Our university robotics team runs an indoor fire-fighting test course. We need a tracked robot that carries an ordinary powder extinguisher to a hot spot, aims its hose and squeezes its lever.

1. Volume: 5 a year. Cost matters moderately. There is no money for tooling, but the robot must work reliably.
2. Extinguisher: 3.3 kg of powder, 5 kg full, at most 5.5 kg. The cylinder is 130 mm in diameter. The lever's tip is 406 mm above the foot and 78 mm behind the axis. A 15 mm hose with a 21 mm nozzle leaves the valve at the front. The valve opens with 150 N on the lever, 78 mm from its pivot, over about 20 degrees.
3. The extinguisher stays unaltered, is changed without tools, and can still be squeezed by hand on board.
4. The jet aims from 55 degrees down to 10 degrees up, and to either side. The valve opens within 1 s of the command.
5. A stop button or loss of power halts all motion and shuts the valve.
6. It finds the hot spot itself, checks that the nozzle points at it, senses obstacles, follows floor lines and reads 13.56 MHz cards on the floor.
7. It drives at 0.3 m/s, crosses 12 mm door sills, and stays upright when braking on a 1 in 12 ramp.
8. At most 340 mm wide, 500 mm long and 650 mm high with the nozzle in any position; at most 13 kg ready to use.
9. One hour's running per charge.
10. Dry rooms, but with extinguishing powder in the air, which must stay out of the electronics.
11. A laptop can connect by USB with the robot closed.
12. We have a general workshop for sheet, machined and printed parts, and suppliers for castings, mouldings, springs, circuit boards and standard components.

## Design

**What a tall, heavy passenger asks of the base**

I estimate 5.0 kg for the extinguisher, 1.7 for the hull, 1.5 for wheels and tracks, 0.42 for the track motors, 1.2 for stand and spine, 0.27 for the yoke, 0.5 for the squeeze unit and 0.75 for the electrics. That is 11.3 kg, which the specification states. With the heaviest extinguisher it is 11.8 kg, or 116 N, and I size for that.

The valve draws powder through a dip tube, so the cylinder must stand. Lying down would lower the mass, but the tube could then draw gas instead of powder. I estimate the centre of mass at 239 mm high and almost on the cylinder's axis.

Braking at 0.2 g on a 1 in 12 ramp needs a forward margin of 0.20 + 0.083 = 0.28. A first road wheel level with the cylinder's front gives only 64/239 = 0.27. I put it 97 mm ahead of the axis, which gives 96/239 = 0.40. Starts, stops and reversals are ramped at 0.2 g, and a tilt sensor stops the robot at 10 degrees.

**Turning the robot to turn the jet**

Sideways aim could come from a turntable under the cylinder or a second axis at the nozzle. Either adds a drive and bearings, and the turntable adds height. The tracks can already turn the robot on the spot, so they do it.

Each track has 237 mm on the floor, and their centres are 263 mm apart. At a friction of 0.7, turning takes 0.7 × 116 × 0.237/4 = 4.8 N m, or 18 N per track. With 6 N of assumed rolling drag, that is 24 N × 0.032 m = 0.77 N m at each sprocket. Climbing the ramp while accelerating at 0.2 g takes 45 N in all, drag included, or 0.72 N m each. A 37 mm gearmotor with a ratio of 100:1 would give 0.33 m/s at its rated 12 V, but miss 0.3 once the pack falls below 10.7 V. At 90:1 it turns at 111 rpm, gives 0.37 m/s and holds 0.3 down to 9.7 V. Its rated 0.9 N m, 2.25 N m at peak, still covers both loads.

**Keeping the track's pull off the gearbox**

A sprocket on the motor's own shaft is the simple choice. With the motor flat against the side plate, its 21 mm shaft would end 14.5 mm short of the track's middle, and the gearbox would carry every knock. Instead a fixed 20 mm tube carries the sprocket on two 6804 bearings. A separate shaft inside it carries torque to a slot in the outer toothed disc.

At peak torque the track pulls 2.25/0.032 = 70 N. The tube's weakest section lies 10 mm out from its flange, where two 7 mm holes let a key reach the shaft's set screws. It sees 70 × 25.5 = 1,790 N mm there, and the holes cut its modulus from 464 to about 260 mm³, so about 7 MPa.

The track is a bought chain of 87 plastic links on steel pins. Road wheels and idlers run on pairs of 688 bearings. The idler's axle sits in a slot for tension.

**A hull that two motors and the powder shape**

The side plates stand 192 mm apart. The motors lie end to end in the nose with 39 mm between them for leads. Plates, deck and pan are laser-cut 5052-H32 aluminium, bent except for the side plates: 3.04 mm at the sides, 1.9 mm for the deck, 1.21 mm below and at the ends. This needs no tooling, and square flanges with clinch nuts replace welding. Wheels and shafts are turned from bar.

The deck's holes are all filled by fasteners, switches, fuse holders and sockets. Foam covers the tail vents. Narrow slits round the bow plate, a 0.3 mm seam between nose and deck and the lead grommet in the belly would still let powder in. So a foam ring inside the bow plate bears on the pan, the side plates and the nose, and sealant fills the seam and the grommet.

The stand is one nylon powder print with 2.4 mm walls. Moulding would suit its shape, but not five a year. The cylinder sits in a 134 mm seat, backed by two saddles and held by one strap.

**Aiming a hose that is fixed at the valve**

A yoke pivots beside the cylinder and swings from 65 degrees down to 15 up. As it lifts, the hose pushes forward by about 1.4 mm a degree, or 112 mm over the stroke. A hose clamped to the yoke would buckle or drag. So it lies loose in a fork, and its end is clipped to a size 7 ball rail that slides on the yoke.

At level, 0.3 kg of hose load at 240 mm takes 0.71 N m, and about 0.15 kg of moving parts at 130 mm another 0.19. Two standard servos are rated at 0.65 N m each, 1.3 together, and stall at 1.8 each.

**Squeezing a lever that must stay free**

A screw actuator could press the lever, but a self-locking screw would hold the valve open when power fails. A fixed presser over the lever would block lifting the extinguisher out. I park a claw behind the lever's tip. A 19 mm crank rocks it forward over the lever and draws it down, and a small bearing rolls on the lever.

The direct pull takes 150 N × 0.019 m = 2.9 N m, and the return spring, with the valve open, 95 N × 0.0133 m = 1.3 N m. With the claw's lean and friction I estimate 5.4 N m, still to be tested. The servo is rated at 5.5 N m, and its current limit acts at 6.5.

At that limit the pin can pull 6.5/0.019 = 340 N square to the crank. It acts 35 mm from the middle of the servo's flange, so it bends the flange with 12 N m. That is why the spine behind the stand is 3.04 mm sheet; the deck's 1.9 mm would bend four times as far.

**Seeing, power and leads**

A thermal camera above the stand looks past the gauge. A thermopile array above the hose's end confirms the aim. Two rangers look ahead, and line sensors and a card reader hang under the belly.

An 11.1 V, 5 Ah pack feeds the robot through a 20 A fuse. A relay, held by the stop button and the arming switch, feeds every actuator. Servo and sensor leads run down the spine to one 15-way plug; the camera has its own USB socket. The nozzle sensor's lead hangs in a loop that follows the yoke.

**Putting it together and getting back in**

Motors and axles go on the side plates first, then pan, ties, nose and wheels. Boards go in from above before the deck closes the hull. Sealant goes into the grommet once its leads are through, and into the seam once the deck is on. Tracks, stand, spine, camera and yoke follow. The battery goes in through the bow, and the bow and tail plates close last. Removing the bow plate reaches the battery and motors; removing the tail plate reaches the boards.

To change the extinguisher, push the hose sideways out of its clip, open the strap, hold the yoke down and lift.

**Check against the brief**

1. Volume: met, with no moulds or dies. Cost: not costed; prices for made and bought parts have to be added up before release. Reliability: not shown; to be tested over repeated full runs.
2. Extinguisher: fits a 134 mm seat. The seat carries 54 N at rest, but the claw's pull adds 150 N, and at the current limit more than 340 N near the stroke's end, where the claw gains leverage. That peak has to be worked out for seat, claw and spine before release, and their strength tested. Squeeze torque is to be tested; 5.4 against 5.5 N m is thin.
3. Unaltered, tool-free change, hand use: met. The lever's tip passes the parked claw's roller with only about 3 mm to spare.
4. Aim: met, 65 down to 15 up, with sideways aim by turning the robot. The rail has under 1 mm to spare at each end, so the hose's real travel must be measured, and the jet's recoil tested. Valve opening: 125 degrees at 250 degrees a second is 0.5 s unloaded; to be tested under load.
5. Stop: missed until the yoke has a balance spring. The relay cuts all drives, but none has a brake. The yoke may sink and the robot may creep on a ramp, so halting there is to be tested. The crank's return spring must turn the squeeze servo back, and its torque falls almost to nothing near rest, so full closing is to be tested. The valve is already shut 35 degrees before rest, where the return spring still gives 55 N × 0.012 m = 0.66 N m. A balance spring between stand and yoke must carry about 0.7 N m, midway between the yoke's 0.9 at level and about 0.5 at 65 degrees down, where the hose load hangs 130 mm out and the moving parts 80; whether the servos' gears hold the other 0.2 is to be tested. The spring's form, size and anchors have to be worked out: only 10 mm lies between the yoke's arm and the servo's case, and a short spring there loses pull as the yoke rises, where the load is greatest. With the hose out, the spring will lift the yoke, which a hand must then hold down.
6. Sensing: all sensors are fitted; detection is to be tested.
7. Speed: 0.37 m/s at 12 V, about 0.34 at the pack's 11.1 V and less as it empties; to be tested. It holds 0.3 down to 9.7 V; whether the pack stays above that for the hour is to be tested. Sills: the lowest sensor is 15 mm up; to be tested. Ramp: 0.40 against 0.28, met for ramped braking on the estimated centre of mass; a stop by the button is not ramped and is to be tested. Even a dead stop from 0.39 m/s, the speed on a full pack's 12.6 V, can lift the centre of mass by only 0.39²/(2 × 9.81) = 0.008 m. Tipping on the ramp takes √(239² + 96²) − (239 × cos 4.8° + 96 × sin 4.8°) = 257.6 − 246.2 = 11 mm. Tipping forward remains the main weakness.
8. Size: met, 300 mm wide, about 450 mm long with the nozzle level, and 589 mm high with the claw parked, under 1 mm more as the crank starts to turn. Mass: 11.8 kg at the heaviest, met by estimate.
9. One hour: the pack allows 55 W on average; to be tested.
10. Powder: to be tested, with the foam ring and the sealant in place.
11. USB: met, by a socket in the left side plate.
12. Workshop: met. Every made part is sheet, machined or printed work, or comes from a spring or board supplier.

The model that follows doesn't yet have the yoke's spring. We won't release the robot without it.

design.py (build123d, millimetres) builds the pieces and their assembly, and ends with product, the parts list, where each made piece names the folder of its shop programs. Part 1 of 4:

FILE: design.py
"""A tracked robot that carries a powder extinguisher, aims its hose and squeezes its lever.
The nose points to -y; x = y = 0 is the cylinder's axis. Pairs are listed left (-x) first."""
import math

from build123d import *


# ---------------------------------------------------------------- hull
PLATE = 3.04  # side plates
SHEET, PAN_T = 1.9, 1.21  # deck; belly pan, bow plate and tail plate
SHEET_BEND = 2  # inside radius
HULL_IN = 96  # half the width between the side plates
HULL_OUT = HULL_IN + PLATE
DECK_Z = 147
NOSE_Y, NOSE_Z = -192, 109  # the nose's face and its lower edge
TAIL_Y = 168
SKIRT_Y, SKIRT_Z = -110, 19  # where the side plate's slope meets its lower edge
BELLY_Z, KNEE_Y = 44, -60  # underside of the pan, and where the bow begins
FLOOR_Z = BELLY_Z + PAN_T
PAN_FLANGE, PAN_NUT_UP, PAN_GAP = 18, 12, 1  # the gap lies between the pan and each end plate
FLOOR_SPAN, FLOOR_NUTS = (KNEE_Y + PAN_GAP, TAIL_Y - PAN_T - PAN_GAP), (-48, 22, 100)  # a key reaches each between the wheels
BOW_ANGLE, BOW_SPAN, BOW_FLANGE, BOW_NUTS = 27, (0, 139), (14, 83), (25, 72)  # along the bow from the knee
TAIL_SPAN, TAIL_FLANGE, TAIL_NUTS = (BELLY_Z, 144), (68, 116), (78, 106)
VENT_W, VENT_H, VENT_Z, VENT_PITCH, VENTS = 5, 36, 100, 14, 9  # in the tail plate
FILTER_T, BEND_RELIEF, SHEET_PLAY = 5, 1.5, 0.4  # foam behind the vents; the bow plate beside its flanges
SEAL_W, SEAL_T = 10, 3  # foam round the inside of the bow plate
DECK_FRONT, DECK_FLANGE, DECK_NUT_DOWN = -131, 26, 19
DECK_NUTS = (-100, -20, 60, 148)
TIE_D, TIE_THREAD, TIE_DRILL, TIES = 9.525, 12, 15, [(30, 29), (99, 29)]
CLEAR = {2: 2.4, 2.5: 2.9, 3: 3.4, 4: 4.5, 5: 5.5}  # clearance holes
CLINCH = {3: (4.2, 6.3, 1.5), 4: (5.4, 7.9, 2), 5: (6.4, 8.7, 2)}  # shank, body and height of the clinch nuts
STANDOFF_D, STANDOFF_L = 4.2, 8
SOCKET_AT, PANEL_HOLE, BUTTON_HOLE = (130, 108), 12.2, 16.2  # USB on the left; charging on the right
STOP_AT, MAIN_AT, FUSE_AT, CHARGE_FUSE_AT = (66, 138), (-67, 112), (-67, 147), (-42, 147)  # on the rear deck
LOOM_AT, LOOM_THREAD, CAMERA_SOCKET_AT = (12, 145), 20, (-17, 147)  # the stand plugs into these two sockets in the deck
FLOOR_LEAD_AT, FLOOR_GROMMET = (0, 8.5), (16, 12, 1.5, 20, 2)  # hole, bore, panel, flange and its thickness

# ---------------------------------------------------------------- nose
NOSE_BACK, NOSE_WALL, NOSE_RECESS = DECK_FRONT - 0.3, 3, 7.5
NOSE_NOTCH = (52, -145)
PANE_W, PANE_FRONT, PANE_BACK = 112, -149, -128  # clear, under the notch
CORNER_W, CORNER_D = 26, 11  # the blocks that hold the rangers
WINDOW_W, WINDOW_H, WINDOW_T, WINDOW_X, WINDOW_Z = 22, 29, 2, 83, 128.5
RANGER_POCKET, RANGER_HOLES, RANGER_LEAD_UP, RANGER_SOCKET = 3.6, (-9, 5), 10.5, (7, 3, 4.3)  # JST SH, 5 ways
NOSE_CHEEK_Y, NOSE_CHEEK, NOSE_SCREWS, NOSE_TIP_SCREW = -137, 11, (139, 107), (-180, 141)
STRIP_Y, STRIP_Z, STRIP_L, STRIP_W, STRIP_H, STRIP_POLE = -132, 127, 58, 17, 15, 10

# ---------------------------------------------------------------- running gear; x is measured out from the middle
TRACK_IN, TRACK_OUT, LUG_L = 120, 143, 6  # a kit's pinned links, with a lug round each end of each pin
TRACK_MID = (TRACK_IN + TRACK_OUT) / 2
BAND, TREAD_H, TREAD_W, LUG_D, LINKS = 4, 3.5, 5, 3.8, 87  # at 10 mm
HORN_W, HORN_H = 5, 4  # guide horns inside the track
DRUM_R, ROAD_R = 30, 25
PITCH_R = DRUM_R + BAND / 2
SPROCKET = (-169, 123)
ROAD_WHEELS = [(y, ROAD_R + BAND + TREAD_H) for y in (-97, -18, 61)]  # the first stands well ahead of the cylinder, against tipping
IDLER, IDLER_SLOT = (140, DRUM_R + BAND + TREAD_H), 8  # the slot takes up a link and a half
TEETH, TIP_R, GAP_R, DISC_T = 20, 35.5, 2.3, 4.76
GAP_FLARE = 28  # a roller chain's seating angle (ISO 606): the lugs swing in and out clear of the tips
IDLER_TIP_R = PITCH_R  # stub teeth, which stay inside the track's back and off the floor
WHEEL_IN, WHEEL_OUT, GROOVE_W = TRACK_IN - 0.5, TRACK_OUT + 0.5, 7  # the faces of every wheel, on which the discs bear
DISC_IN = WHEEL_IN - DISC_T
DISC_PCD, DISC_SCREWS, PILOT_BORE = 37, 3, 24  # of an idler's disc
HUB_PCD, HUB_SCREWS, HUB_PILOT, HUB_SPIGOT, DISC_RECESS = 48, 4, 38, 1.2, 1.5  # of a sprocket's two discs
STUB_D, STUB_BORE, STUB_FLANGE, STUB_KEY_D = 20, 16, 4, 7  # the fixed tube that carries the sprocket
HUB_BEARING, HUB_SEATS = (20, 32, 7, 23.8), (WHEEL_IN, 133.5)  # two 6804, one on each side of the track's middle
HUB_BORE, HUB_RELIEF, HUB_CORE_D = 29, 33, 38
DRIVE_D, DRIVE_IN, DRIVE_SET_X, DRIVE_SOCKET = 15, 99, 106, 17  # the shaft inside the tube
SOCKET_DRILL = (5.8, 18)  # ahead of the reamer
DOG_W, DOG_X, DOG_SLOT = 10, 144, (21, 10.2)  # its flatted end floats in a slot of the outer disc
RIM, CORE_D, IDLER_RELIEF = 2, 22, 18
ROAD_EYE_D, ROAD_EYE_PCD, ROAD_EYES = 9, 35, 8
IDLER_EYE_D, IDLER_EYE_PCD, IDLER_EYES = 10, 40, 6  # in the idler's disc too
WHEEL_BEARING = (8, 16, 5, 10.6)  # 688: bore, outside, width, inner ring
SEAT_IN, SEAT_OUT, SHOULDER_D = TRACK_MID - 8, TRACK_MID + 8, 13.5  # a wheel's bearings go in from both sides, against a shoulder between them
CIRCLIPS = {8: (7.6, 0.9, 0.8, 1.5, 3.2, 1.2), 20: (19, 1.3, 1.2, 2.6, 4, 2)}  # DIN 471: groove and its width, thickness, back, lug, plier hole
SEAT_PRESS = 0.01  # outer rings sit in N7 seats; inner rings slide on
AXLE_FOOT, AXLE_SPIGOT, AXLE_END, AXLE_TAP, AXLE_DRILL = 15, 7, 142, 18, 21
EDGE = 0.5  # lead-in chamfers
GEARBOX_D, GEARBOX_L, CAN_D, CAN_L, ENCODER_L = 37, 26.5, 34.5, 30.7, 15.4  # 37 mm gearmotor
SHAFT_OFF, SHAFT_D, SHAFT_FLAT, SHAFT_L, FLAT_L, BOSS_D, BOSS_H = 7, 6, 5.5, 21, 14, 12, 6
MOTOR_PCD, MOTOR_SCREW_ANGLES = 31, (60, 120, 240, 300)  # four of its six M3 holes are used
MOTOR_X, MOTOR_Y = HULL_IN - STUB_FLANGE, SPROCKET[0] + SHAFT_OFF
MOTOR_END = MOTOR_X - GEARBOX_L - CAN_L - ENCODER_L

# ---------------------------------------------------------------- stand
STAND_Z, STAND_TOP, STAND_FRONT, STAND_BACK, STAND_OUT, WALL = 157, 526, -135, 88, 99, 2.4
STAND_IN, BACK_IN = STAND_OUT - WALL, STAND_BACK - WALL
CORNER_R, BEAD_OUT, BEAD_W = 8, 1.5, 3
CHEEK_EDGE = [((STAND_FRONT, 166), 0), ((-101, 236), 15), ((-58, 250), 35), ((-55, 484), 45), ((60, STAND_TOP), 60)]  # corners and their radii
ARCH_W, ARCH_H = 40, 8
PLINTH_Z, PLINTH_HALF, PANEL_TOP_Y, PANEL_FOOT, GUTTER, TOE_Z = 225, 85, -102, (-131, 166), 6, 164
SEAT_D, SEAT_LIP, SEAT_Z, SEAT_HOLE = 134, 4, 162, 56  # the seat takes a 130 cylinder
POCKET_W, POCKET_FRONT, POCKET_BACK = 24, -128.5, -117
STAND_BOLTS, SPACER_D, SPACER_L = [(-72, -123), (72, -123), (-36, 32), (36, 32)], 10, 12  # each spacer is glued into a socket of the stand
PAD_T, PAD_BORE = 2, 112
SADDLE_ZS, SADDLE_W, SADDLE_H, SADDLE_LIP, SADDLE_SCREWS = (314, 405), 60, 38, 72, (3, 24)
STRAP_W, STRAP_T = 24, 1.5
ARM_SWITCH_AT, LOOP_Y, LOOP_ZS, LOOP_HOLE = (62, 452), 20, (244, 201), 10
JUNCTION_Y, JUNCTION_Z, JUNCTION_W, JUNCTION_L, JUNCTION_H, JUNCTION_PITCH = 60, 508.5, 20, 37, 15, 28
JUNCTION_X, CROSS_Z, CROSS_HOLE, CROSS_RING = -83, 489, 15, 20  # where the sensor's lead and its connector pass through the stand's back
CONNECTOR, CONNECTOR_PLUG = (12, 7, 16.8), (10.4, 5.4)  # in the box, and the window for its plug

# ---------------------------------------------------------------- extinguisher
BOTTLE_D, BOTTLE_WALL, BOTTLE_Z = 130, 1.2, SEAT_Z + PAD_T
DOME_Z, DOME_H, FOOT_H, SEAMS, FILL_Z = 447, 46, 24, (242, 334), 436
VALVE_Z, VALVE_TOP, VALVE_W, GAUGE_D, GAUGE_Z = 503, 530, 18, 30, 521
OUTLET, OUTLET_DROP, OUTLET_L = (-8, 526), 17, 17
NECK_THREAD, NECK_L, HANDLE_RIVET = 22, 12, (14.5, 517.5)
LEVER_PIVOT, LEVER_W, LEVER_WALL, SAFETY_PIN = (-8, 538), 22, 1.2, (9, 537)  # the hole for the safety pin
LEVER_FORCE, LEVER_ARM, LEVER_TURN = 150, 78, 22  # what opens the valve, and the lever's stroke
STEM_Y, STEM_D, STEM_TOP, STEM_L, STEM_STROKE = 3, 5, 546.3, 22, 5
LEVER_TOP = [(-15, 544), (25, 552), (78, 570)]
HOSE_D, HOSE_BORE, HOSE_TAIL, HOSE_END, NOZZLE_END, NOZZLE_D = 15, 9, 33, 71, 108, 21  # along the hose from the eye
BARB_FROM = HOSE_END - 12  # the nozzle's barb, inside the hose

# ---------------------------------------------------------------- nozzle pitch
PIVOT = (-30, 431)
YOKE_HALF, YOKE_REACH, YOKE_BEND, ARM_W, ARM_H, ARM_HUB_D = 71.5, 96, 56, 10, 14, 23
NOZZLE_DROP = 50  # below level, as drawn
PITCH_RANGE = (-15, 65)  # from 65 degrees down, where the jet still clears the nose, to 15 up
HOSE_RUN = 1.4  # mm that the hose pushes the nozzle along its rail for each degree; 1.2 at the bottom and 1.5 near the top
EYE_W, EYE_THROAT, EYE_L, EYE_UP = 29, 19, 18, 11  # a fork in which the hose lies loose
EYE_FLOOR, EYE_CHANNEL, EYE_LUG, EYE_SCREW, EYE_SCREW_PITCH = 25.5, 9, 5, 35.5, 9  # under the hose
TONGUE_W, TONGUE_UNDER, CARRIAGE_AT = 18, 30, 34  # the yoke reaches under the hose to hold the rail's carriage
RAIL_L, RAIL_W, RAIL_H, RAIL_WAIST, RAIL_PITCH, RAIL_HOLES, RAIL_SINK = 143, 7, 4.8, 5.8, 15, 10, (4.2, 2.3)  # size 7 profile rail
CARRIAGE, CARRIAGE_BLOCK, CARRIAGE_GAP, CARRIAGE_HOLES = (22.5, 17, 8), 13.5, 1.5, (8, 12)
RAIL_DOWN, RAIL_FRONT = 16, 67  # its seat under the hose's axis and its front end
SERVO_L, SERVO_W, SERVO_EARS, SERVO_EAR_T, SERVO_UP, SERVO_DOWN = 40.4, 20, 54.5, 2.5, 10, 26.7  # standard servo
SERVO_AXIS, SERVO_HOLES, SERVO_COLLAR, SPLINE_D, SPLINE_TOP = 10.1, (49.5, 10), 11.6, 5.9, 15.4
SERVO_Z = PIVOT[1] + SERVO_L / 2 - SERVO_AXIS  # the middle of its case
SERVO_LEAD_X = STAND_IN + SERVO_DOWN - 4
HORN_TOP, HORN_D, HORN_PCD, HORN_GRIP = 16.6, 20, 14, 8.8  # round 25-tooth horn
HORN_X = STAND_IN - HORN_TOP
HOUSING_W, HOUSING_H, HOUSING_D, SERVO_HOLE_Z = 26, 59, 27, 402
CLIP_FROM, CLIP_TO, CLIP_W, CLIP_UP = 39, 70, 34, 25
CLIP_BORE, CLIP_MOUTH, CLIP_FOOT = HOSE_D - 0.4, 12.4, 12  # the hose is pressed in from the right
CLIP_LIPS_TO = BARB_FROM - 2  # the lips end short of the barb, where the hose cannot flatten
SPOT_UP, SPOT_W, SPOT_H, SPOT_L, SPOT_LENS = 17, 16, 9, 21, 8.6  # the thermopile array in the clip, which sees over the nozzle

# ---------------------------------------------------------------- lever squeeze
CRANK_AXIS, CRANK_R, CRANK_START, CRANK_TURN = (119, 420), 19, 110, 125  # it turns rearward over the top
CRANK_T, CRANK_HUB_R, CRANK_BOSS_R, CRANK_PILOT = 6.35, 15, 7, 8
RETURN_R, RETURN_START, RETURN_SPACER = 18, 265, 5  # the crank's second pin, for the return spring
RETURN_WIRE, RETURN_D, RETURN_COILS, RETURN_FREE = 1.8, 15, 30, 82  # 49 N at rest and 95 N with the valve open
CLAW_T, CLAW_PLAY, CLAW_BOSS, CLAW_NOSE, CLAW_NOSE_R = 6.35, 0.4, 15, (145, 20), 4.5  # along the claw from the crank's pin, and forward
CLAW_SLOT, CLAW_KEYHOLE, CLAW_W, CLAW_NECK = (35, 79), 10, 19, (-4, -16)  # the neck stands back from the stand's rim and the lever's tip
ROLLER, ROLLER_WASHER = (4, 13, 5, 6.9), 0.8  # a 624 bearing, which rolls on top of the lever
BAR_ATS, BAR_D, BAR_WAIST, BAR_TAP, BAR_DRILL = [(111, 485), (111, 300)], 9.525, 6.5, 9, 12  # the claw's guide and the spring's anchor
BUSH_D, BUSH_BORE, BUSH_FLANGE, BUSH_FLANGE_T = 9, 5.2, 13, 2
SQUEEZE_L, SQUEEZE_W, SQUEEZE_EARS, SQUEEZE_EAR_T, SQUEEZE_UP, SQUEEZE_DOWN = 65, 30, 83, 4, 15, 33  # large servo
SQUEEZE_AXIS, SQUEEZE_HOLES, SQUEEZE_COLLAR, SQUEEZE_SPLINE, SQUEEZE_SPLINE_TOP = 16.5, (18, 75), 17, 8, 21.5
SQUEEZE_HORN_TOP, SQUEEZE_HORN_D, SQUEEZE_HORN_T, SQUEEZE_HORN_PCD = 23.5, 28, 4, 20  # its round 18-tooth horn
CRANK_X = -CLAW_T / 2 - CLAW_PLAY - CRANK_T  # the crank's left face
SQUEEZE_X = CRANK_X - SQUEEZE_HORN_TOP  # the servo's ears bear here, inside the spine's left flange
SQUEEZE_LEAD_X = SQUEEZE_X - SQUEEZE_DOWN + 6
SPINE_T, SPINE_BEND = PLATE, 4  # the side plates' sheet, since the crank overhangs the servo's flange; inside radius
SPINE_LEFT, SPINE_RIGHT, SPINE_TOP, SPINE_FLANGE_TOP = SQUEEZE_X - SPINE_T, 41, 522, 496
SPINE_FLANGE, SPINE_RIB, SPINE_BAR_FLANGE = 23, 19, 32  # depth of the left flange, of the right one, and of both at a bar
SPINE_EAR = (141, 355, 452)  # the servo's ear: rear edge, bottom, top
FOOT_X, FOOT_END, FOOT_SCREWS, SPINE_FLANGE_Z = (-13, 11), 126, [(-1, 104), (-1, 117)], DECK_Z + 10
SPINE_EYES, SPINE_EYE_D = (182, 228, 274, 360, 445), 36
TIE_BAND, TIE_SLOT, TIE_SLOT_Y, RIB_SLOT_Y, LOOM_TIES, LEAD_TIE = (3.6, 1.2), (3, 5), 103, 112, (282, 318), 240  # cable ties through the spine's flanges
LOOM_LANE, LOOM_R = (32, 124), 6.5  # the leads run down behind both bars
COVER_X, COVER_Z, COVER_BACK, COVER_WALL = (-70, 48), (289, 505), 149, 1.8
CLAW_WAY = (4.5, 124)  # half width and rear end of the claw's slot in the cover
COVER_SCREWS = [(x, z) for z in (310, 465) for x in (COVER_X[0] - 6, COVER_X[1] + 6)]
COVER_HOLE = 3.8  # wide for M3: cover and stand are both printed, and the screws stand far apart

# ---------------------------------------------------------------- thermal camera
HOOD_AT, HOOD_TURN = (13.5, 80, 544), 8  # turned so that the lever stays out of its view
HOOD_PLAN = [(0, 0), (39, 0), (39, 50), (28, 58), (28, 86), (0, 86)]
HOOD_H, HOOD_ROOF, HOOD_WALL, HOOD_PIER, HOOD_FLOOR = 34, 4, 2.4, 11, 3
HOOD_LIP, HOOD_OPEN = 11, 32  # its right side is open under a lip
PILLAR_AT, HOOD_SCREWS = (15, 4), [(7, 30), (7, 78)]
CAMERA_AT, CAMERA_TILT, CAMERA_LENS = (26.8, 12, 4), 15, (5, 12)  # its lens looks down past the right of the gauge
CAMERA_W, CAMERA_L, CAMERA_H, CAMERA_SCREWS, CAMERA_GRIP = 19, 22, 19, (6, 16), 5
CAMERA_LEAD, CAMERA_SLOT = (19, 62), (16, 9)  # a USB plug passes
POST_X, POST_HOLE = (20.5, 37.5), (29, 533.5)
POST_LEG_X, POST_T, POST_FOOT, POST_SCREWS = (17, 33), 9, 458, (498, 466)
POST_KEEL = [(12, 8), (36, 8), (86, 4)]  # thickness of the hood's floor behind the post

# ---------------------------------------------------------------- inside the hull
BATTERY_L, BATTERY_W, BATTERY_H, BATTERY_Y = 138, 46, 26, -28
BATTERY_PLUGS, BATTERY_PLUG_H = [(-50, 16, 8), (62, 10, 5)], 14  # XT60 to the robot, XT30 to the charge socket: x, length, width
TRAY_FLOOR, TRAY_WALL, TRAY_H, BATTERY_STRAP = 4.2, 2.4, 16, 16
CARRIER_SCREWS = [(x, y) for x in (-78, 78) for y in (-35, -15)]  # hold the tray too
CARRIER_Z, CARRIER_T, LINE_X, LINE_Y, LINE_PITCH, TAG_Y, TAG_PITCH = 22, 3, 40, -33, 28, 0, 50
BOARD_Z, BOARD_T = BELLY_Z + STANDOFF_L, 1.6
BOARD_AT, BOARD_W, BOARD_L, BOARD_HOLES = (-33, 53), 110, 84, (101, 75)
DRIVER_AT, DRIVER_W, DRIVER_L, DRIVER_HOLES = (58, 53), 62, 84.5, (55, 77.5)
PI_AT, PI_W, PI_L, PI_HOLES = (-55, 131), 85, 56, (58, 49)  # centre of the 58 x 49 computer pattern
CONVERTER_ATS, CONVERTER_W, CONVERTER_L, CONVERTER_HOLES = [(62, 116), (62, 148)], 48, 24, (38, 17)  # 6 V, 5 V
PLUGS = {  # on the control board, from its middle
    "left encoder": (-37, -36), "left ranger": (-24, -36), "left line": (-12, -36), "right line": (-1, -36),
    "right ranger": (12, -36), "right encoder": (26, -36), "driver signals": (39, -36),
    "tracks": (49, -16), "battery": (49, 14), "5 V feed": (40, 35), "6 V feed": (16, -2), "6 V return": (14, 35),
    "squeeze": (8, -20), "stop": (2, 36), "arm": (-9, 36), "computer": (-25, 36), "usb": (-42, 24),
    "left servo": (14, 25), "right servo": (2, 25), "spot": (-11, 26),
}

SIDES = (-1, 1)
UP, DOWN = (Align.CENTER, Align.CENTER, Align.MIN), (Align.CENTER, Align.CENTER, Align.MAX)
X, Y, Z = Vector(1, 0, 0), Vector(0, 1, 0), Vector(0, 0, 1)
CUT = Mode.SUBTRACT


# ================================================================ geometry helpers
def polar(r, degrees, centre=(0, 0)):
    return centre[0] + r * math.cos(math.radians(degrees)), centre[1] + r * math.sin(math.radians(degrees))


def bearing_of(a, b):
    return math.degrees(math.atan2(b[1] - a[1], b[0] - a[0]))


def at(point, way=Z, x_way=None):
    """A place whose z axis points along way."""
    return Plane(origin=point, x_dir=x_way, z_dir=way).location


def slab(x0, x1, y0, y1, z0, z1, mode=Mode.ADD):
    with Locations(((x0 + x1) / 2, (y0 + y1) / 2, (z0 + z1) / 2)):
        Box(abs(x1 - x0), abs(y1 - y0), abs(z1 - z0), mode=mode)


def rods(starts, way, d, length, mode=Mode.ADD):
    with Locations(*[at(p, way) for p in starts]):
        Cylinder(d / 2, length, align=UP, mode=mode)


def bores(starts, way, d, depth, lead=0.0):
    """Holes from their mouths along way, with a lead-in."""
    rods(starts, way, d, depth, CUT)
    if lead:
        with Locations(*[at(p, way) for p in starts]):
            Cone(d / 2 + lead, d / 2, lead, align=UP, mode=CUT)


def outline(corners, plane=Plane.XY):
    """A sketch through ((u, v), radius) corners."""
    points = [p for p, _ in corners]
    turn = sum(a[0] * b[1] - b[0] * a[1] for a, b in zip(points, points[1:] + points[:1]))
    with BuildSketch(plane) as sketch:
        Polygon(*(points if turn > 0 else points[::-1]), align=None)
        for point, radius in corners:
            if radius:
                fillet(sketch.vertices().sort_by_distance((*point, 0))[0], radius)
    return sketch.sketch


def polygon(points, plane=Plane.XY):
    return outline([(p, 0) for p in points], plane)


def section(profile):
    """The half section of a turned piece, from (diameter, z) points."""
    return polygon([(d / 2, z) for d, z in profile], Plane.XZ)


def wrap_angles(circles):
    """For circles in anticlockwise order: where a taut band leaves each for the next."""
    return [bearing_of(a, b) - math.degrees(math.acos((r - s) / math.dist(a, b))) for (a, r), (b, s) in zip(circles, circles[1:] + circles[:1])]


def wrapped(circles, grow=0.0, plane=Plane.XY):
    """The sketch that a taut band round these circles encloses."""
    leave = wrap_angles(circles)
    with BuildSketch(plane) as sketch:
        with BuildLine():
            for k, (centre, r) in enumerate(circles):
                after, s = circles[(k + 1) % len(circles)]
                CenterArc(centre, r + grow, leave[k - 1], (leave[k] - leave[k - 1]) % 360)
                Line(polar(r + grow, leave[k], centre), polar(s + grow, leave[k], after))
        make_face()
    return sketch.sketch


def grid(centre, pitch):
    return [(centre[0] + i * pitch[0] / 2, centre[1] + j * pitch[1] / 2) for i in SIDES for j in SIDES]


def diagonal(centre, pitch):
    return grid(centre, pitch)[::3]


def fold(corner, ways, leg, t, radius, plane):
    """Section of a square bend and its leg: the outside corner, then the signs of the ways into the sheet and along the leg."""
    (u, v), (a, b), reach = corner, ways, radius + t
    return outline([((u + a * reach, v), 0), ((u, v), reach - 1e-4), ((u, v + b * leg), 0), ((u + a * t, v + b * leg), 0),
                    ((u + a * t, v + b * t), radius - 1e-4), ((u + a * reach, v + b * t), 0)], plane)


# ================================================================ places worked out from the sizes
BOW_UP = Vector(0, *polar(1, 90 - BOW_ANGLE))
PAN, BOW, TAIL = Pos(0, 0, BELLY_Z), at((0, KNEE_Y, BELLY_Z), BOW_UP, -X), at((0, TAIL_Y, 0), -Y, X)  # z into the hull, y along the sheet
PAN_NUTS, BOW_SIDE_NUTS, TAIL_SIDE_NUTS = [[tuple((sheet * Pos(0, y, PAN_NUT_UP)).position)[1:] for y in nuts]
                                           for sheet, nuts in ((PAN, FLOOR_NUTS), (BOW, BOW_NUTS), (TAIL, TAIL_NUTS))]
DECK_SIDE_NUTS = [(y, DECK_Z - DECK_NUT_DOWN) for y in DECK_NUTS]
NOSE_NUTS = [*[(NOSE_CHEEK_Y, z) for z in NOSE_SCREWS], NOSE_TIP_SCREW]
MOTOR_HOLES = [polar(MOTOR_PCD / 2, a, (MOTOR_Y, SPROCKET[1])) for a in MOTOR_SCREW_ANGLES]
AXLES = [*ROAD_WHEELS, IDLER]
M3_POSTS = grid(BOARD_AT, BOARD_HOLES) + grid(DRIVER_AT, DRIVER_HOLES) + [p for c in CONVERTER_ATS for p in diagonal(c, CONVERTER_HOLES)]
PI_POSTS = grid(PI_AT, PI_HOLES)
SENSOR_SCREWS = [(s * LINE_X + i * LINE_PITCH / 2, LINE_Y) for s in SIDES for i in SIDES] + [(s * TAG_PITCH / 2, TAG_Y) for s in SIDES]
SERVO_SCREWS = grid((PIVOT[0], SERVO_Z), SERVO_HOLES[::-1])
SADDLE_HOLES = [(x, z) for z in SADDLE_ZS for x in SADDLE_SCREWS]
POST_HOLES = [(sum(POST_LEG_X) / 2, z) for z in POST_SCREWS]
SQUEEZE_MID = SQUEEZE_AXIS - SQUEEZE_L / 2  # the middle of the servo's case, from the crank's axis
SQUEEZE_EAR_HOLES = grid((0, SQUEEZE_MID), SQUEEZE_HOLES)
CRANK_PIN, RETURN_PIN = polar(CRANK_R, CRANK_START, CRANK_AXIS), polar(RETURN_R, RETURN_START, CRANK_AXIS)
RAIL_MID = RAIL_FRONT - RAIL_L / 2
RAIL_HOLE_ATS = [RAIL_MID + (k - (RAIL_HOLES - 1) / 2) * RAIL_PITCH for k in range(RAIL_HOLES)]  # the stop takes the first, the clip the last two
HOSE_WAY = Vector(0, *polar(1, 180 + NOZZLE_DROP))
EYE = at((0, PIVOT[0] - YOKE_REACH, PIVOT[1]), HOSE_WAY, X)  # z along the hose, y out of the yoke's front
HOOD = Pos(HOOD_AT) * Rot(0, 0, HOOD_TURN)
TRACK_WHEELS = [(SPROCKET, DRUM_R), (ROAD_WHEELS[0], ROAD_R), (IDLER, DRUM_R)]


def track_links(shift=0.0):
    """(y, z, outward angle) of each of the track's pins, or of a place this many pitches on, on the links' middle line."""
    leave, runs = wrap_angles(TRACK_WHEELS), []
    for k, (centre, r) in enumerate(TRACK_WHEELS):
        after, s = TRACK_WHEELS[(k + 1) % len(TRACK_WHEELS)]
        r, s = r + BAND / 2, s + BAND / 2
        runs.append((r * math.radians((leave[k] - leave[k - 1]) % 360), centre, r, leave[k - 1], 1))
        runs.append((math.dist(polar(r, leave[k], centre), polar(s, leave[k], after)), centre, r, leave[k], 0))
    pitch, links, gone = sum(run[0] for run in runs) / LINKS, [], 0
    for length, centre, r, angle, bent in runs:
        while len(links) < LINKS and (s := (len(links) + shift) * pitch - gone) < length:
            out = angle + bent * math.degrees(s / r)
            links.append((*polar((1 - bent) * s, out + 90, polar(r, out, centre)), out))
        gone += length
    return links


def tooth_gap(centre):
    """The way to the rearmost tooth gap of the disc at this centre, as its lugs sit."""
    angles = [a for y, z, a in track_links() if abs(math.dist((y, z), centre) - PITCH_R) < 1e-6]
    return Vector(0, *polar(1, math.remainder(angles[len(angles) // 2], 360 / TEETH)))


# ================================================================ hull
def make_side_plate():
    """Flat; its x and y are the robot's y and z."""
    with BuildPart() as plate:
        with BuildSketch():
            add(outline([((NOSE_Y, DECK_Z), 2), ((NOSE_Y, NOSE_Z - 2), 3), ((SKIRT_Y, SKIRT_Z), 15), ((TAIL_Y, SKIRT_Z), 12), ((TAIL_Y, DECK_Z), 2)]))
            for places, d in ((PAN_NUTS + BOW_SIDE_NUTS + TAIL_SIDE_NUTS + DECK_SIDE_NUTS + TIES, CLEAR[4]), (MOTOR_HOLES + NOSE_NUTS, CLEAR[3]),
                              (ROAD_WHEELS, AXLE_SPIGOT + 0.2), ([SPROCKET], STUB_D + 0.3), ([SOCKET_AT], PANEL_HOLE)):
                with Locations(*places):
                    Circle(d / 2, mode=CUT)
            with Locations(IDLER):
                SlotCenterToCenter(IDLER_SLOT, AXLE_SPIGOT + 0.2, mode=CUT)
        extrude(amount=PLATE)
    return plate.part


def deck_face(half):
    """The deck's top, out to this half width; each of its holes is filled, so that no powder falls into the hull."""
    with BuildSketch() as face:
        add(polygon([(-half, DECK_FRONT), (half, DECK_FRONT), (half, TAIL_Y), (-half, TAIL_Y)]))
        for places, d in ((STAND_BOLTS, CLINCH[5][0]), (FOOT_SCREWS, CLINCH[4][0]), ([MAIN_AT, FUSE_AT, CHARGE_FUSE_AT, CAMERA_SOCKET_AT], PANEL_HOLE),
                          ([STOP_AT], BUTTON_HOLE), ([LOOM_AT], LOOM_THREAD + 0.2)):
            with Locations(*places):
                Circle(d / 2, mode=CUT)
    return face.sketch


def make_deck():
    """A channel; its top is z = 0."""
    with BuildPart() as deck:
        extrude(deck_face(HULL_IN - SHEET - SHEET_BEND), amount=SHEET, dir=-Z)
        for s in SIDES:
            extrude(fold((s * HULL_IN, 0), (-s, -1), DECK_FLANGE, SHEET, SHEET_BEND, Plane.XZ.offset(-DECK_FRONT)), amount=TAIL_Y - DECK_FRONT, dir=Y)
            bores([(s * HULL_IN, y, -DECK_NUT_DOWN) for y in DECK_NUTS], -s * X, CLINCH[4][0], SHEET)
    return deck.part


PAN_HALF = HULL_IN - PAN_T - SHEET_BEND
PAN_HOLES = [(M3_POSTS + PI_POSTS, STANDOFF_D), (CARRIER_SCREWS, CLEAR[3]), ([FLOOR_LEAD_AT], FLOOR_GROMMET[0])]


def hull_sheet(span, flange, nuts):
    """A sheet along y with a flange to each side plate; its outer face is z = 0."""
    with BuildPart() as sheet:
        slab(-PAN_HALF, PAN_HALF, *span, 0, PAN_T)
        for s in SIDES:
            extrude(fold((s * HULL_IN, 0), (-s, 1), PAN_FLANGE, PAN_T, SHEET_BEND, Plane.XZ.offset(-flange[0])), amount=flange[1] - flange[0], dir=Y)
            bores([(s * HULL_IN, y, PAN_NUT_UP) for y in nuts], -s * X, CLINCH[4][0], PAN_T)
    return sheet.part


def pan_holes():
    with BuildSketch() as holes:
        for places, d in PAN_HOLES:
            with Locations(*places):
                Circle(d / 2)
    return holes.sketch


def vents():
    with BuildSketch() as slots:
        with Locations((0, VENT_Z)), GridLocations(VENT_PITCH, 0, VENTS, 1):
            SlotOverall(VENT_H, VENT_W, rotation=90)
    return slots.sketch


def make_belly_pan():
    """Carries the battery and the boards."""
    with BuildPart() as pan:
        add(hull_sheet(FLOOR_SPAN, FLOOR_SPAN, FLOOR_NUTS))
        extrude(pan_holes(), amount=PAN_T, mode=CUT)
    return pan.part


def bow_wings():
    """Before and behind its flanges the bow plate reaches out to the side plates."""
    with BuildSketch() as wings:
        for y0, y1 in ((BOW_SPAN[0], BOW_FLANGE[0] - BEND_RELIEF), (BOW_FLANGE[1] + BEND_RELIEF, BOW_SPAN[1])):
            with Locations((0, (y0 + y1) / 2)):
                Rectangle(2 * (HULL_IN - SHEET_PLAY), y1 - y0)
    return wings.sketch


def make_bow_plate():
    """Comes off for the battery and the track motors."""
    with BuildPart() as plate:
        add(hull_sheet(BOW_SPAN, BOW_FLANGE, BOW_NUTS))
        extrude(bow_wings(), amount=PAN_T)
    return plate.part


def make_bow_seal():
    """Closed-cell foam round the inside of the bow plate, against the pan, the side plates and the nose."""
    (y0, y1), (f0, f1), pan, top = BOW_SPAN, BOW_FLANGE, KNEE_Y + PAN_GAP, PAN_T + SEAL_T
    with BuildPart() as ring:  # in the bow plate's place
        slab(-HULL_IN, HULL_IN, y0 - 2, f0, PAN_T, top)
        slab(1 - PAN_HALF, PAN_HALF - 1, f0, f1, PAN_T, top)
        slab(-HULL_IN, HULL_IN, f1, y1, PAN_T, top)
        slab(SEAL_W - PAN_HALF, PAN_HALF - SEAL_W, y0 + SEAL_W, y1 - SEAL_W, PAN_T, top, CUT)
    with BuildPart() as seal:
        add(BOW * ring.part)
        slab(-HULL_OUT, HULL_OUT, NOSE_Y, NOSE_CHEEK_Y, NOSE_Z, DECK_Z, CUT)  # it ends under the nose
        slab(-HULL_OUT, HULL_OUT, pan, pan + 10, 0, DECK_Z, CUT)  # and at the pan's front edge
        slab(-PAN_HALF, PAN_HALF, pan, pan + 4, FLOOR_Z, FLOOR_Z + 2)  # a lip laps over the pan
    return seal.part


def make_tail_plate():
    """Vents the hull, and comes off for the boards and their plugs."""
    with BuildPart() as plate:
        add(hull_sheet(TAIL_SPAN, TAIL_FLANGE, TAIL_NUTS))
        extrude(vents(), amount=PAN_T, mode=CUT)
    return plate.part


def make_vent_filter():
    """Open-cell foam inside the tail plate, over its vents and the slits round its edge."""
    half, top = HULL_IN - SHEET - 0.1, DECK_Z - SHEET
    with BuildPart() as foam:
        extrude(outline([((0, FLOOR_Z), 0), ((half, FLOOR_Z), 3), ((half, TAIL_FLANGE[0] - 2), 0), ((PAN_HALF, TAIL_FLANGE[0]), 0), ((PAN_HALF, TAIL_FLANGE[1]), 0),
                         ((half, TAIL_FLANGE[1] + 2), 0), ((half, top), 3), ((0, top), 0)]), amount=FILTER_T)
        mirror(about=Plane.YZ)
    return foam.part


def make_cross_tie():
    """Tapped M4 at both ends."""
    with BuildPart() as tie:
        Cylinder(TIE_D / 2, 2 * HULL_IN)
        chamfer(tie.edges().filter_by(GeomType.CIRCLE), EDGE)
        for s in SIDES:
            bores([(0, 0, s * HULL_IN)], -s * Z, 4, TIE_THREAD)
            bores([(0, 0, s * HULL_IN)], -s * Z, 3.3, TIE_DRILL)
    return tie.part


def make_nose():
    """The crosspiece over the track motors, with a block for a ranger at each end."""
    notch, notch_y = NOSE_NOTCH
    cheek = NOSE_CHEEK_Y - NOSE_CHEEK / 2, NOSE_CHEEK_Y + NOSE_CHEEK / 2
    floor = NOSE_Y + WINDOW_T + RANGER_POCKET
    with BuildPart() as nose:
        extrude(outline([((-HULL_IN, NOSE_Y), 0), ((HULL_IN, NOSE_Y), 0), ((HULL_IN, NOSE_BACK), 0), ((notch, NOSE_BACK), 2), ((notch - 2, notch_y), 4),
                         ((2 - notch, notch_y), 4), ((-notch, NOSE_BACK), 2), ((-HULL_IN, NOSE_BACK), 0)], Plane.XY.offset(DECK_Z)), amount=NOSE_WALL, dir=-Z)
        slab(-HULL_IN, HULL_IN, NOSE_Y + NOSE_RECESS, NOSE_Y + NOSE_RECESS + NOSE_WALL, NOSE_Z, DECK_Z)
        slab(-notch - 1, notch + 1, NOSE_Y, NOSE_BACK, DECK_Z - 0.6, DECK_Z, CUT)  # the middle lies a little lower
        slab(-PANE_W / 2 - 0.3, PANE_W / 2 + 0.3, PANE_FRONT - 0.3, NOSE_BACK, DECK_Z - NOSE_WALL, DECK_Z - SHEET, CUT)  # rebate for the pane
        slab(-HULL_IN, HULL_IN, *cheek, STRIP_Z - 7, STRIP_Z)  # beam for the terminal strip
        slab(-STRIP_L / 2 - 2, STRIP_L / 2 + 2, cheek[0], STRIP_Y + STRIP_W / 2, STRIP_Z - 7, STRIP_Z)
        bores([(s * 2 * STRIP_POLE, STRIP_Y, STRIP_Z) for s in SIDES], -Z, 2.3, 7, 0.4)
        for s in SIDES:
            x = s * WINDOW_X
            slab(s * (HULL_IN - CORNER_W), s * HULL_IN, NOSE_Y, NOSE_Y + CORNER_D, NOSE_Z, DECK_Z)
            slab(s * (HULL_IN - 8), s * HULL_IN, *cheek, NOSE_SCREWS[1] - 6, DECK_Z)
            slab(s * (HULL_IN - 9), s * HULL_IN, NOSE_Y + CORNER_D, NOSE_TIP_SCREW[0] + 4, NOSE_TIP_SCREW[1] - 4, DECK_Z)
            bores([(s * HULL_IN, *p) for p in NOSE_NUTS], -s * X, 4, 8, 0.3)
            slab(x - WINDOW_W / 2 - 0.2, x + WINDOW_W / 2 + 0.2, NOSE_Y, NOSE_Y + WINDOW_T, WINDOW_Z - WINDOW_H / 2 - 0.2, WINDOW_Z + WINDOW_H / 2 + 0.2, CUT)
            slab(x - 7, x + 7, NOSE_Y, floor, WINDOW_Z - 13.4, WINDOW_Z + 13.4, CUT)
            bores([(x, floor, WINDOW_Z + z) for z in RANGER_HOLES], Y, 3, CORNER_D)
            wide, high, up = RANGER_SOCKET[0] / 2 + 0.5, RANGER_SOCKET[1] / 2 + 0.8, WINDOW_Z + RANGER_LEAD_UP
            slab(x - wide, x + wide, floor, NOSE_Y + CORNER_D, up - high, up + high, CUT)  # the ranger's plug goes in from behind
    return nose.part


def make_window():
    with BuildPart() as window:
        with BuildSketch():
            RectangleRounded(WINDOW_W, WINDOW_H, 1.5)
        extrude(amount=WINDOW_T)
    return window.part


def make_nose_pane():
    """Shuts the notch over the terminal strip, and laps under the deck."""
    with BuildPart() as pane:
        with BuildSketch():
            RectangleRounded(PANE_W, PANE_BACK - PANE_FRONT, 1.5)
        extrude(amount=WINDOW_T)
    return pane.part


def make_sensor_carrier():
    """Hangs under the pan on four legs; its underside is z = 0."""
    edge, front, back, tongue = CARRIER_SCREWS[-1][0] + 5, CARRIER_SCREWS[0][1] - 5, CARRIER_SCREWS[1][1] + 5, TAG_PITCH / 2 + 7
    with BuildPart() as carrier:
        extrude(outline([((-edge, front), 4), ((edge, front), 4), ((edge, back), 4), ((tongue, back), 4), ((tongue, TAG_Y + 22), 4),
                         ((-tongue, TAG_Y + 22), 4), ((-tongue, back), 4), ((-edge, back), 4)]), amount=CARRIER_T)
        rods([(*p, 0) for p in CARRIER_SCREWS], Z, 9.6, BELLY_Z - CARRIER_Z)
        bores([(*p, BELLY_Z - CARRIER_Z) for p in CARRIER_SCREWS], -Z, 4, 9, 0.3)
        rods([(*p, 0) for p in SENSOR_SCREWS], Z, 7.6, 6)
        bores([(*p, 0) for p in SENSOR_SCREWS], Z, 3, 6, 0.3)
        bores([(-LINE_X, LINE_Y, 0), (LINE_X, LINE_Y, 0), (*FLOOR_LEAD_AT, 0)], Z, FLOOR_GROMMET[1], CARRIER_T)  # for the leads and their plugs
    return carrier.part


def make_battery_tray():
    ear, length, width = CARRIER_SCREWS[-1][0] + 6, BATTERY_L + 1, BATTERY_W + 1
    with BuildPart() as tray:
        with BuildSketch():
            RectangleRounded(2 * ear, width + 2 * TRAY_WALL, 4)
        extrude(amount=TRAY_FLOOR)
        with BuildSketch(Plane.XY.offset(TRAY_FLOOR)):
            RectangleRounded(length + 2 * TRAY_WALL, width + 2 * TRAY_WALL, 2)
            Rectangle(length, width, mode=CUT)
        extrude(amount=TRAY_H - TRAY_FLOOR)
        half = BATTERY_STRAP / 2 + 0.5
        slab(-half, half, -width, width, 0, 1.8, CUT)  # the strap passes under the floor
        for s in SIDES:
            slab(-half, half, s * BATTERY_W / 2, s * width, 0, TRAY_H, CUT)
        bores([(x, y - BATTERY_Y, 0) for x, y in CARRIER_SCREWS], Z, CLEAR[3], TRAY_FLOOR)
    return tray.part


def make_control_board():
    with BuildPart() as board:
        with BuildSketch():
            RectangleRounded(BOARD_W, BOARD_L, 3)
            with GridLocations(*BOARD_HOLES, 2, 2):
                Circle(1.6, mode=CUT)
        extrude(amount=BOARD_T)
    return board.part


# ================================================================ running gear
# Turned profiles are (diameter, z), with z = 0 at the outer face and z falling toward the hull.
def along(x):
    return x - WHEEL_OUT


GROOVE = along(TRACK_MID + GROOVE_W / 2), along(TRACK_MID - GROOVE_W / 2)
PILOT_D, SPIGOT_D, STUB_JOURNAL = PILOT_BORE - 0.04, HUB_PILOT - 0.04, STUB_D - 0.02  # the discs and the 6804 bearings slide on
WHEEL_SEAT_D, HUB_SEAT_D = WHEEL_BEARING[1] - SEAT_PRESS, HUB_BEARING[1] - SEAT_PRESS


def dish(d, floor, bore, face=0.0, way=-1):
    """From the rim's lip down to the floor of a dished face and into its bore."""
    return [(d + 2 * EDGE, face), (d, face + way * EDGE), (d, floor), (bore + EDGE, floor), (bore, floor + way * EDGE / 2)]


def seat(d, floor, bore, width, shoulder, face=0.0, way=-1):
    """The same, and on down a bearing's seat to its shoulder."""
    return dish(d, floor, bore, face, way) + [(bore, floor + way * width), (shoulder, floor + way * width)]


def tread(d, end):
    return [(d - 2 * EDGE, 0), (d, -EDGE), (d, end + EDGE), (d - 2 * EDGE, end)]


def neck(d, root, end):
    """A pilot for a disc."""
    return [(d, root), (d, end + math.copysign(EDGE, root - end)), (d - 2 * EDGE, end)]


def outer_seat(d):
    return seat(d - 2 * RIM, along(SEAT_OUT), WHEEL_SEAT_D, WHEEL_BEARING[2], SHOULDER_D)


def inner_seat(d, face):
    return seat(d, along(SEAT_IN), WHEEL_SEAT_D, WHEEL_BEARING[2], SHOULDER_D, face, 1)


def ring_cut(d0, d1, z0, z1):
    revolve(section([(d0, z0), (d1, z0), (d1, z1), (d0, z1)]), Axis.Z, mode=CUT)


DISC_HOLES = [polar(DISC_PCD / 2, 60 + k * 360 / DISC_SCREWS) for k in range(DISC_SCREWS)]
HUB_HOLES = [polar(HUB_PCD / 2, k * 360 / HUB_SCREWS) for k in range(HUB_SCREWS)]
ROAD_EYE_ATS = [polar(ROAD_EYE_PCD / 2, k * 360 / ROAD_EYES) for k in range(ROAD_EYES)]
IDLER_EYE_ATS = [polar(IDLER_EYE_PCD / 2, (k + 0.5) * 360 / IDLER_EYES) for k in range(IDLER_EYES)]
STUB_HOLES = [polar(MOTOR_PCD / 2, a, (SHAFT_OFF, 0)) for a in MOTOR_SCREW_ANGLES]
SET_ANGLES = (45, -45)  # the first set screw bears on the shaft's flat
SET_WAYS = [Vector(*polar(1, a), 0) for a in SET_ANGLES]
STUB_L, STUB_PILOT = WHEEL_OUT - HULL_IN, (BOSS_D + 0.05, BOSS_H - STUB_FLANGE + 0.5)
STUB_TUBE = [(STUB_JOURNAL - 2 * EDGE, STUB_L), (STUB_JOURNAL, STUB_L - EDGE), (STUB_JOURNAL, 0)]
STUB_GROOVES = [(x - HULL_IN, x - HULL_IN + CIRCLIPS[STUB_D][1]) for x in (HUB_SEATS[0] - CIRCLIPS[STUB_D][1], HUB_SEATS[1] + HUB_BEARING[2])]
HUB_OUTER_SEAT = seat(HUB_RELIEF, along(HUB_SEATS[1] + HUB_BEARING[2]), HUB_SEAT_D, HUB_BEARING[2], HUB_BORE, HUB_SPIGOT)
HUB_INNER_SEAT = seat(HUB_RELIEF, along(HUB_SEATS[0]), HUB_SEAT_D, HUB_BEARING[2], HUB_BORE, along(DISC_IN), 1)
DRIVE_END = DISC_T - 0.2
AXLE_JOURNAL, AXLE_SHOULDER = WHEEL_BEARING[0] - 0.01, WHEEL_BEARING[3] - 0.2  # the shoulder bears on the inner ring only
AXLE_NOSE = [(d, along(x)) for d, x in ((AXLE_JOURNAL - 0.8, AXLE_END), (AXLE_JOURNAL, AXLE_END - 0.4), (AXLE_JOURNAL, SEAT_IN), (AXLE_SHOULDER, SEAT_IN),
                                        (AXLE_SHOULDER, DISC_IN - 2), (AXLE_FOOT, HULL_OUT + 8))]
AXLE_TAIL = [(d, along(x)) for d, x in ((AXLE_SPIGOT - 0.6, HULL_IN + 0.4), (AXLE_SPIGOT, HULL_IN + 0.7), (AXLE_SPIGOT, HULL_OUT), (AXLE_FOOT, HULL_OUT))]
AXLE_GROOVE = along(SEAT_OUT), along(SEAT_OUT + CIRCLIPS[WHEEL_BEARING[0]][1])
AXLE_RELIEF = along(SEAT_IN), along(SEAT_IN + CIRCLIPS[WHEEL_BEARING[0]][1])  # lets the inner ring's corner come up to the shoulder

def make_stub_axle():
    """Holds the sprocket's two bearings between two circlips, so that the track's pull, thrust and knocks stay off the gearbox.
    Its flange, up to z = 0, lies between motor and side plate and centres on the motor's boss."""
    with BuildPart() as stub:
        rods([(SHAFT_OFF, 0, 0)], -Z, GEARBOX_D, STUB_FLANGE)
        revolve(section([(0, STUB_L), *STUB_TUBE, (0, 0)]), Axis.Z)
        for groove in STUB_GROOVES:
            ring_cut(CIRCLIPS[STUB_D][0], STUB_D + 1, *groove)
        bores([(0, 0, STUB_PILOT[1])], Z, STUB_BORE, STUB_L)
        bores([(0, 0, -STUB_FLANGE)], Z, STUB_PILOT[0], STUB_L, EDGE)
        bores([(*p, 0) for p in STUB_HOLES], -Z, CLEAR[3], STUB_FLANGE)
        for way in SET_WAYS:  # the key reaches the set screws here
            bores([(0, 0, DRIVE_SET_X - HULL_IN)], way, STUB_KEY_D, STUB_D)
    return stub.part


def make_drive_shaft():
    """From the gearmotor's 6 mm flatted shaft through the stub axle to the slot in the outer disc; it carries torque alone."""
    with BuildPart() as shaft:
        rods([(0, 0, along(DRIVE_IN))], Z, DRIVE_D, DRIVE_END - along(DRIVE_IN))
        chamfer(shaft.edges().filter_by(GeomType.CIRCLE), EDGE)
        bores([(0, 0, along(DRIVE_IN))], Z, *SOCKET_DRILL)
        bores([(0, 0, along(DRIVE_IN))], Z, SHAFT_D, DRIVE_SOCKET, EDGE)
        for s in SIDES:
            slab(-DRIVE_D, DRIVE_D, s * DOG_W / 2, s * DRIVE_D, along(DOG_X), DRIVE_END, CUT)
        for way in SET_WAYS:
            bores([(0, 0, along(DRIVE_SET_X))], way, 4, DRIVE_D)
    return shaft.part


def make_drive_hub():
    """Twin-row drum with a seat for a 6804 bearing and a pilot for a toothed disc on each side."""
    inner = along(WHEEL_IN)
    with BuildPart() as hub:
        revolve(section(neck(SPIGOT_D, 0, HUB_SPIGOT)[::-1] + tread(2 * DRUM_R, inner) + neck(SPIGOT_D, inner, along(DISC_IN))
                        + HUB_INNER_SEAT + HUB_OUTER_SEAT[::-1]), Axis.Z)
        ring_cut(HUB_CORE_D, 2 * DRUM_R + 2, *GROOVE)
        bores([(*p, 0) for p in HUB_HOLES], -Z, 3, -inner)
    return hub.part


def make_idler():
    """Twin-row drum with a seat for a 688 bearing on each side."""
    inner, end = along(WHEEL_IN), along(DISC_IN)
    with BuildPart() as idler:
        revolve(section(tread(2 * DRUM_R, inner) + neck(PILOT_D, inner, end) + inner_seat(IDLER_RELIEF, end) + outer_seat(2 * DRUM_R)[::-1]), Axis.Z)
        ring_cut(CORE_D, 2 * DRUM_R + 2, *GROOVE)
        bores([(*p, inner) for p in DISC_HOLES], Z, 3, TRACK_MID - WHEEL_IN)
        bores([(*p, 0) for p in IDLER_EYE_ATS], -Z, IDLER_EYE_D, -end)
    return idler.part


def make_road_wheel():
    """Twin-row wheel, alike on both sides, with a seat for a 688 bearing on each."""
    end, d = along(WHEEL_IN), 2 * ROAD_R
    with BuildPart() as wheel:
        revolve(section(tread(d, end) + inner_seat(d - 2 * RIM, end) + outer_seat(d)[::-1]), Axis.Z)
        ring_cut(CORE_D, d + 2, *GROOVE)
        bores([(*p, 0) for p in ROAD_EYE_ATS], -Z, ROAD_EYE_D, -end)
    return wheel.part


def make_axle():
    """Its spigot stands in the side plate, and a flange bolt draws its foot tight from inside."""
    tail = AXLE_TAIL[0][1]
    with BuildPart() as axle:
        revolve(section([(0, along(AXLE_END)), *AXLE_NOSE, *AXLE_TAIL[::-1], (0, tail)]), Axis.Z)
        for groove in (AXLE_GROOVE, AXLE_RELIEF):
            ring_cut(CIRCLIPS[WHEEL_BEARING[0]][0], AXLE_FOOT, *groove)
        bores([(0, 0, tail)], Z, 5, AXLE_TAP)
        bores([(0, 0, tail)], Z, 4.2, AXLE_DRILL)
    return axle.part


def toothed(tip):
    """A disc's outline, whose gaps take the track's lugs."""
    floor = PITCH_R - LUG_D / 2  # the lugs lie on the roots
    root = polar(GAP_R, 90 + GAP_FLARE, (floor + GAP_R, 0))
    mouth = polar(TIP_R - PITCH_R + 2, GAP_FLARE, root)
    with BuildSketch() as gap:
        with BuildLine():
            Polyline(root, mouth, (mouth[0], -mouth[1]), (root[0], -root[1]))
            ThreePointArc((root[0], -root[1]), (floor, 0), root)
        make_face()
    with BuildSketch() as disc:
        Circle(tip)
        with PolarLocations(0, TEETH):
            add(gap.sketch, mode=CUT)
    return disc.sketch


def make_toothed_disc():
    """The sprocket's inner row of teeth."""
    with BuildPart() as disc:
        extrude(toothed(TIP_R), amount=DISC_T)
        bores([(0, 0, 0)], Z, HUB_PILOT, DISC_T)
        bores([(*p, 0) for p in HUB_HOLES], Z, CLEAR[3], DISC_T)
    return disc.part


def make_outer_disc():
    """The sprocket's outer row of teeth; it shuts the hub, and its slot takes the drive shaft."""
    with BuildPart() as disc:
        extrude(toothed(TIP_R), amount=DISC_T)
        bores([(0, 0, 0)], Z, HUB_PILOT, DISC_RECESS)
        with BuildSketch():
            SlotOverall(*DOG_SLOT)
        extrude(amount=DISC_T, mode=CUT)
        bores([(*p, 0) for p in HUB_HOLES], Z, CLEAR[3], DISC_T)
    return disc.part


def make_idler_disc():
    with BuildPart() as disc:
        extrude(toothed(IDLER_TIP_R), amount=DISC_T)
        for places, d in (([(0, 0)], PILOT_BORE), (DISC_HOLES, CLEAR[3]), (IDLER_EYE_ATS, IDLER_EYE_D)):
            bores([(*p, 0) for p in places], Z, d, DISC_T)
    return disc.part


def make_track():
    """Rigid links on steel pins, each with a rib outside, a guide horn inside and a lug at both ends of its pin; z is the robot's x."""
    pins, links = [[Pos(y, z) * Rot(0, 0, a) for y, z, a in track_links(shift)] for shift in (0, 0.5)]
    half = (TRACK_OUT - TRACK_IN) / 2
    with BuildPart() as track:
        with BuildSketch():
            add(wrapped(TRACK_WHEELS, BAND))
            with Locations(*links), Locations((BAND / 2 - 0.5, 0)):
                Trapezoid(TREAD_W + 1, TREAD_H + 0.5, 78, rotation=-90, align=(Align.CENTER, Align.MIN))
            add(wrapped(TRACK_WHEELS, BAND + TREAD_H), mode=Mode.INTERSECT)
            add(wrapped(TRACK_WHEELS), mode=CUT)
        extrude(amount=half, both=True)
        with BuildSketch():
            with Locations(*links), Locations((0.5 - BAND / 2, 0)):
                Trapezoid(7, HORN_H + 0.5, 68, rotation=90, align=(Align.CENTER, Align.MIN))
        extrude(amount=HORN_W / 2, both=True)
        with BuildSketch():
            with Locations(*pins):
                Circle(LUG_D / 2)
        extrude(amount=half + LUG_L, both=True)
    return track.part
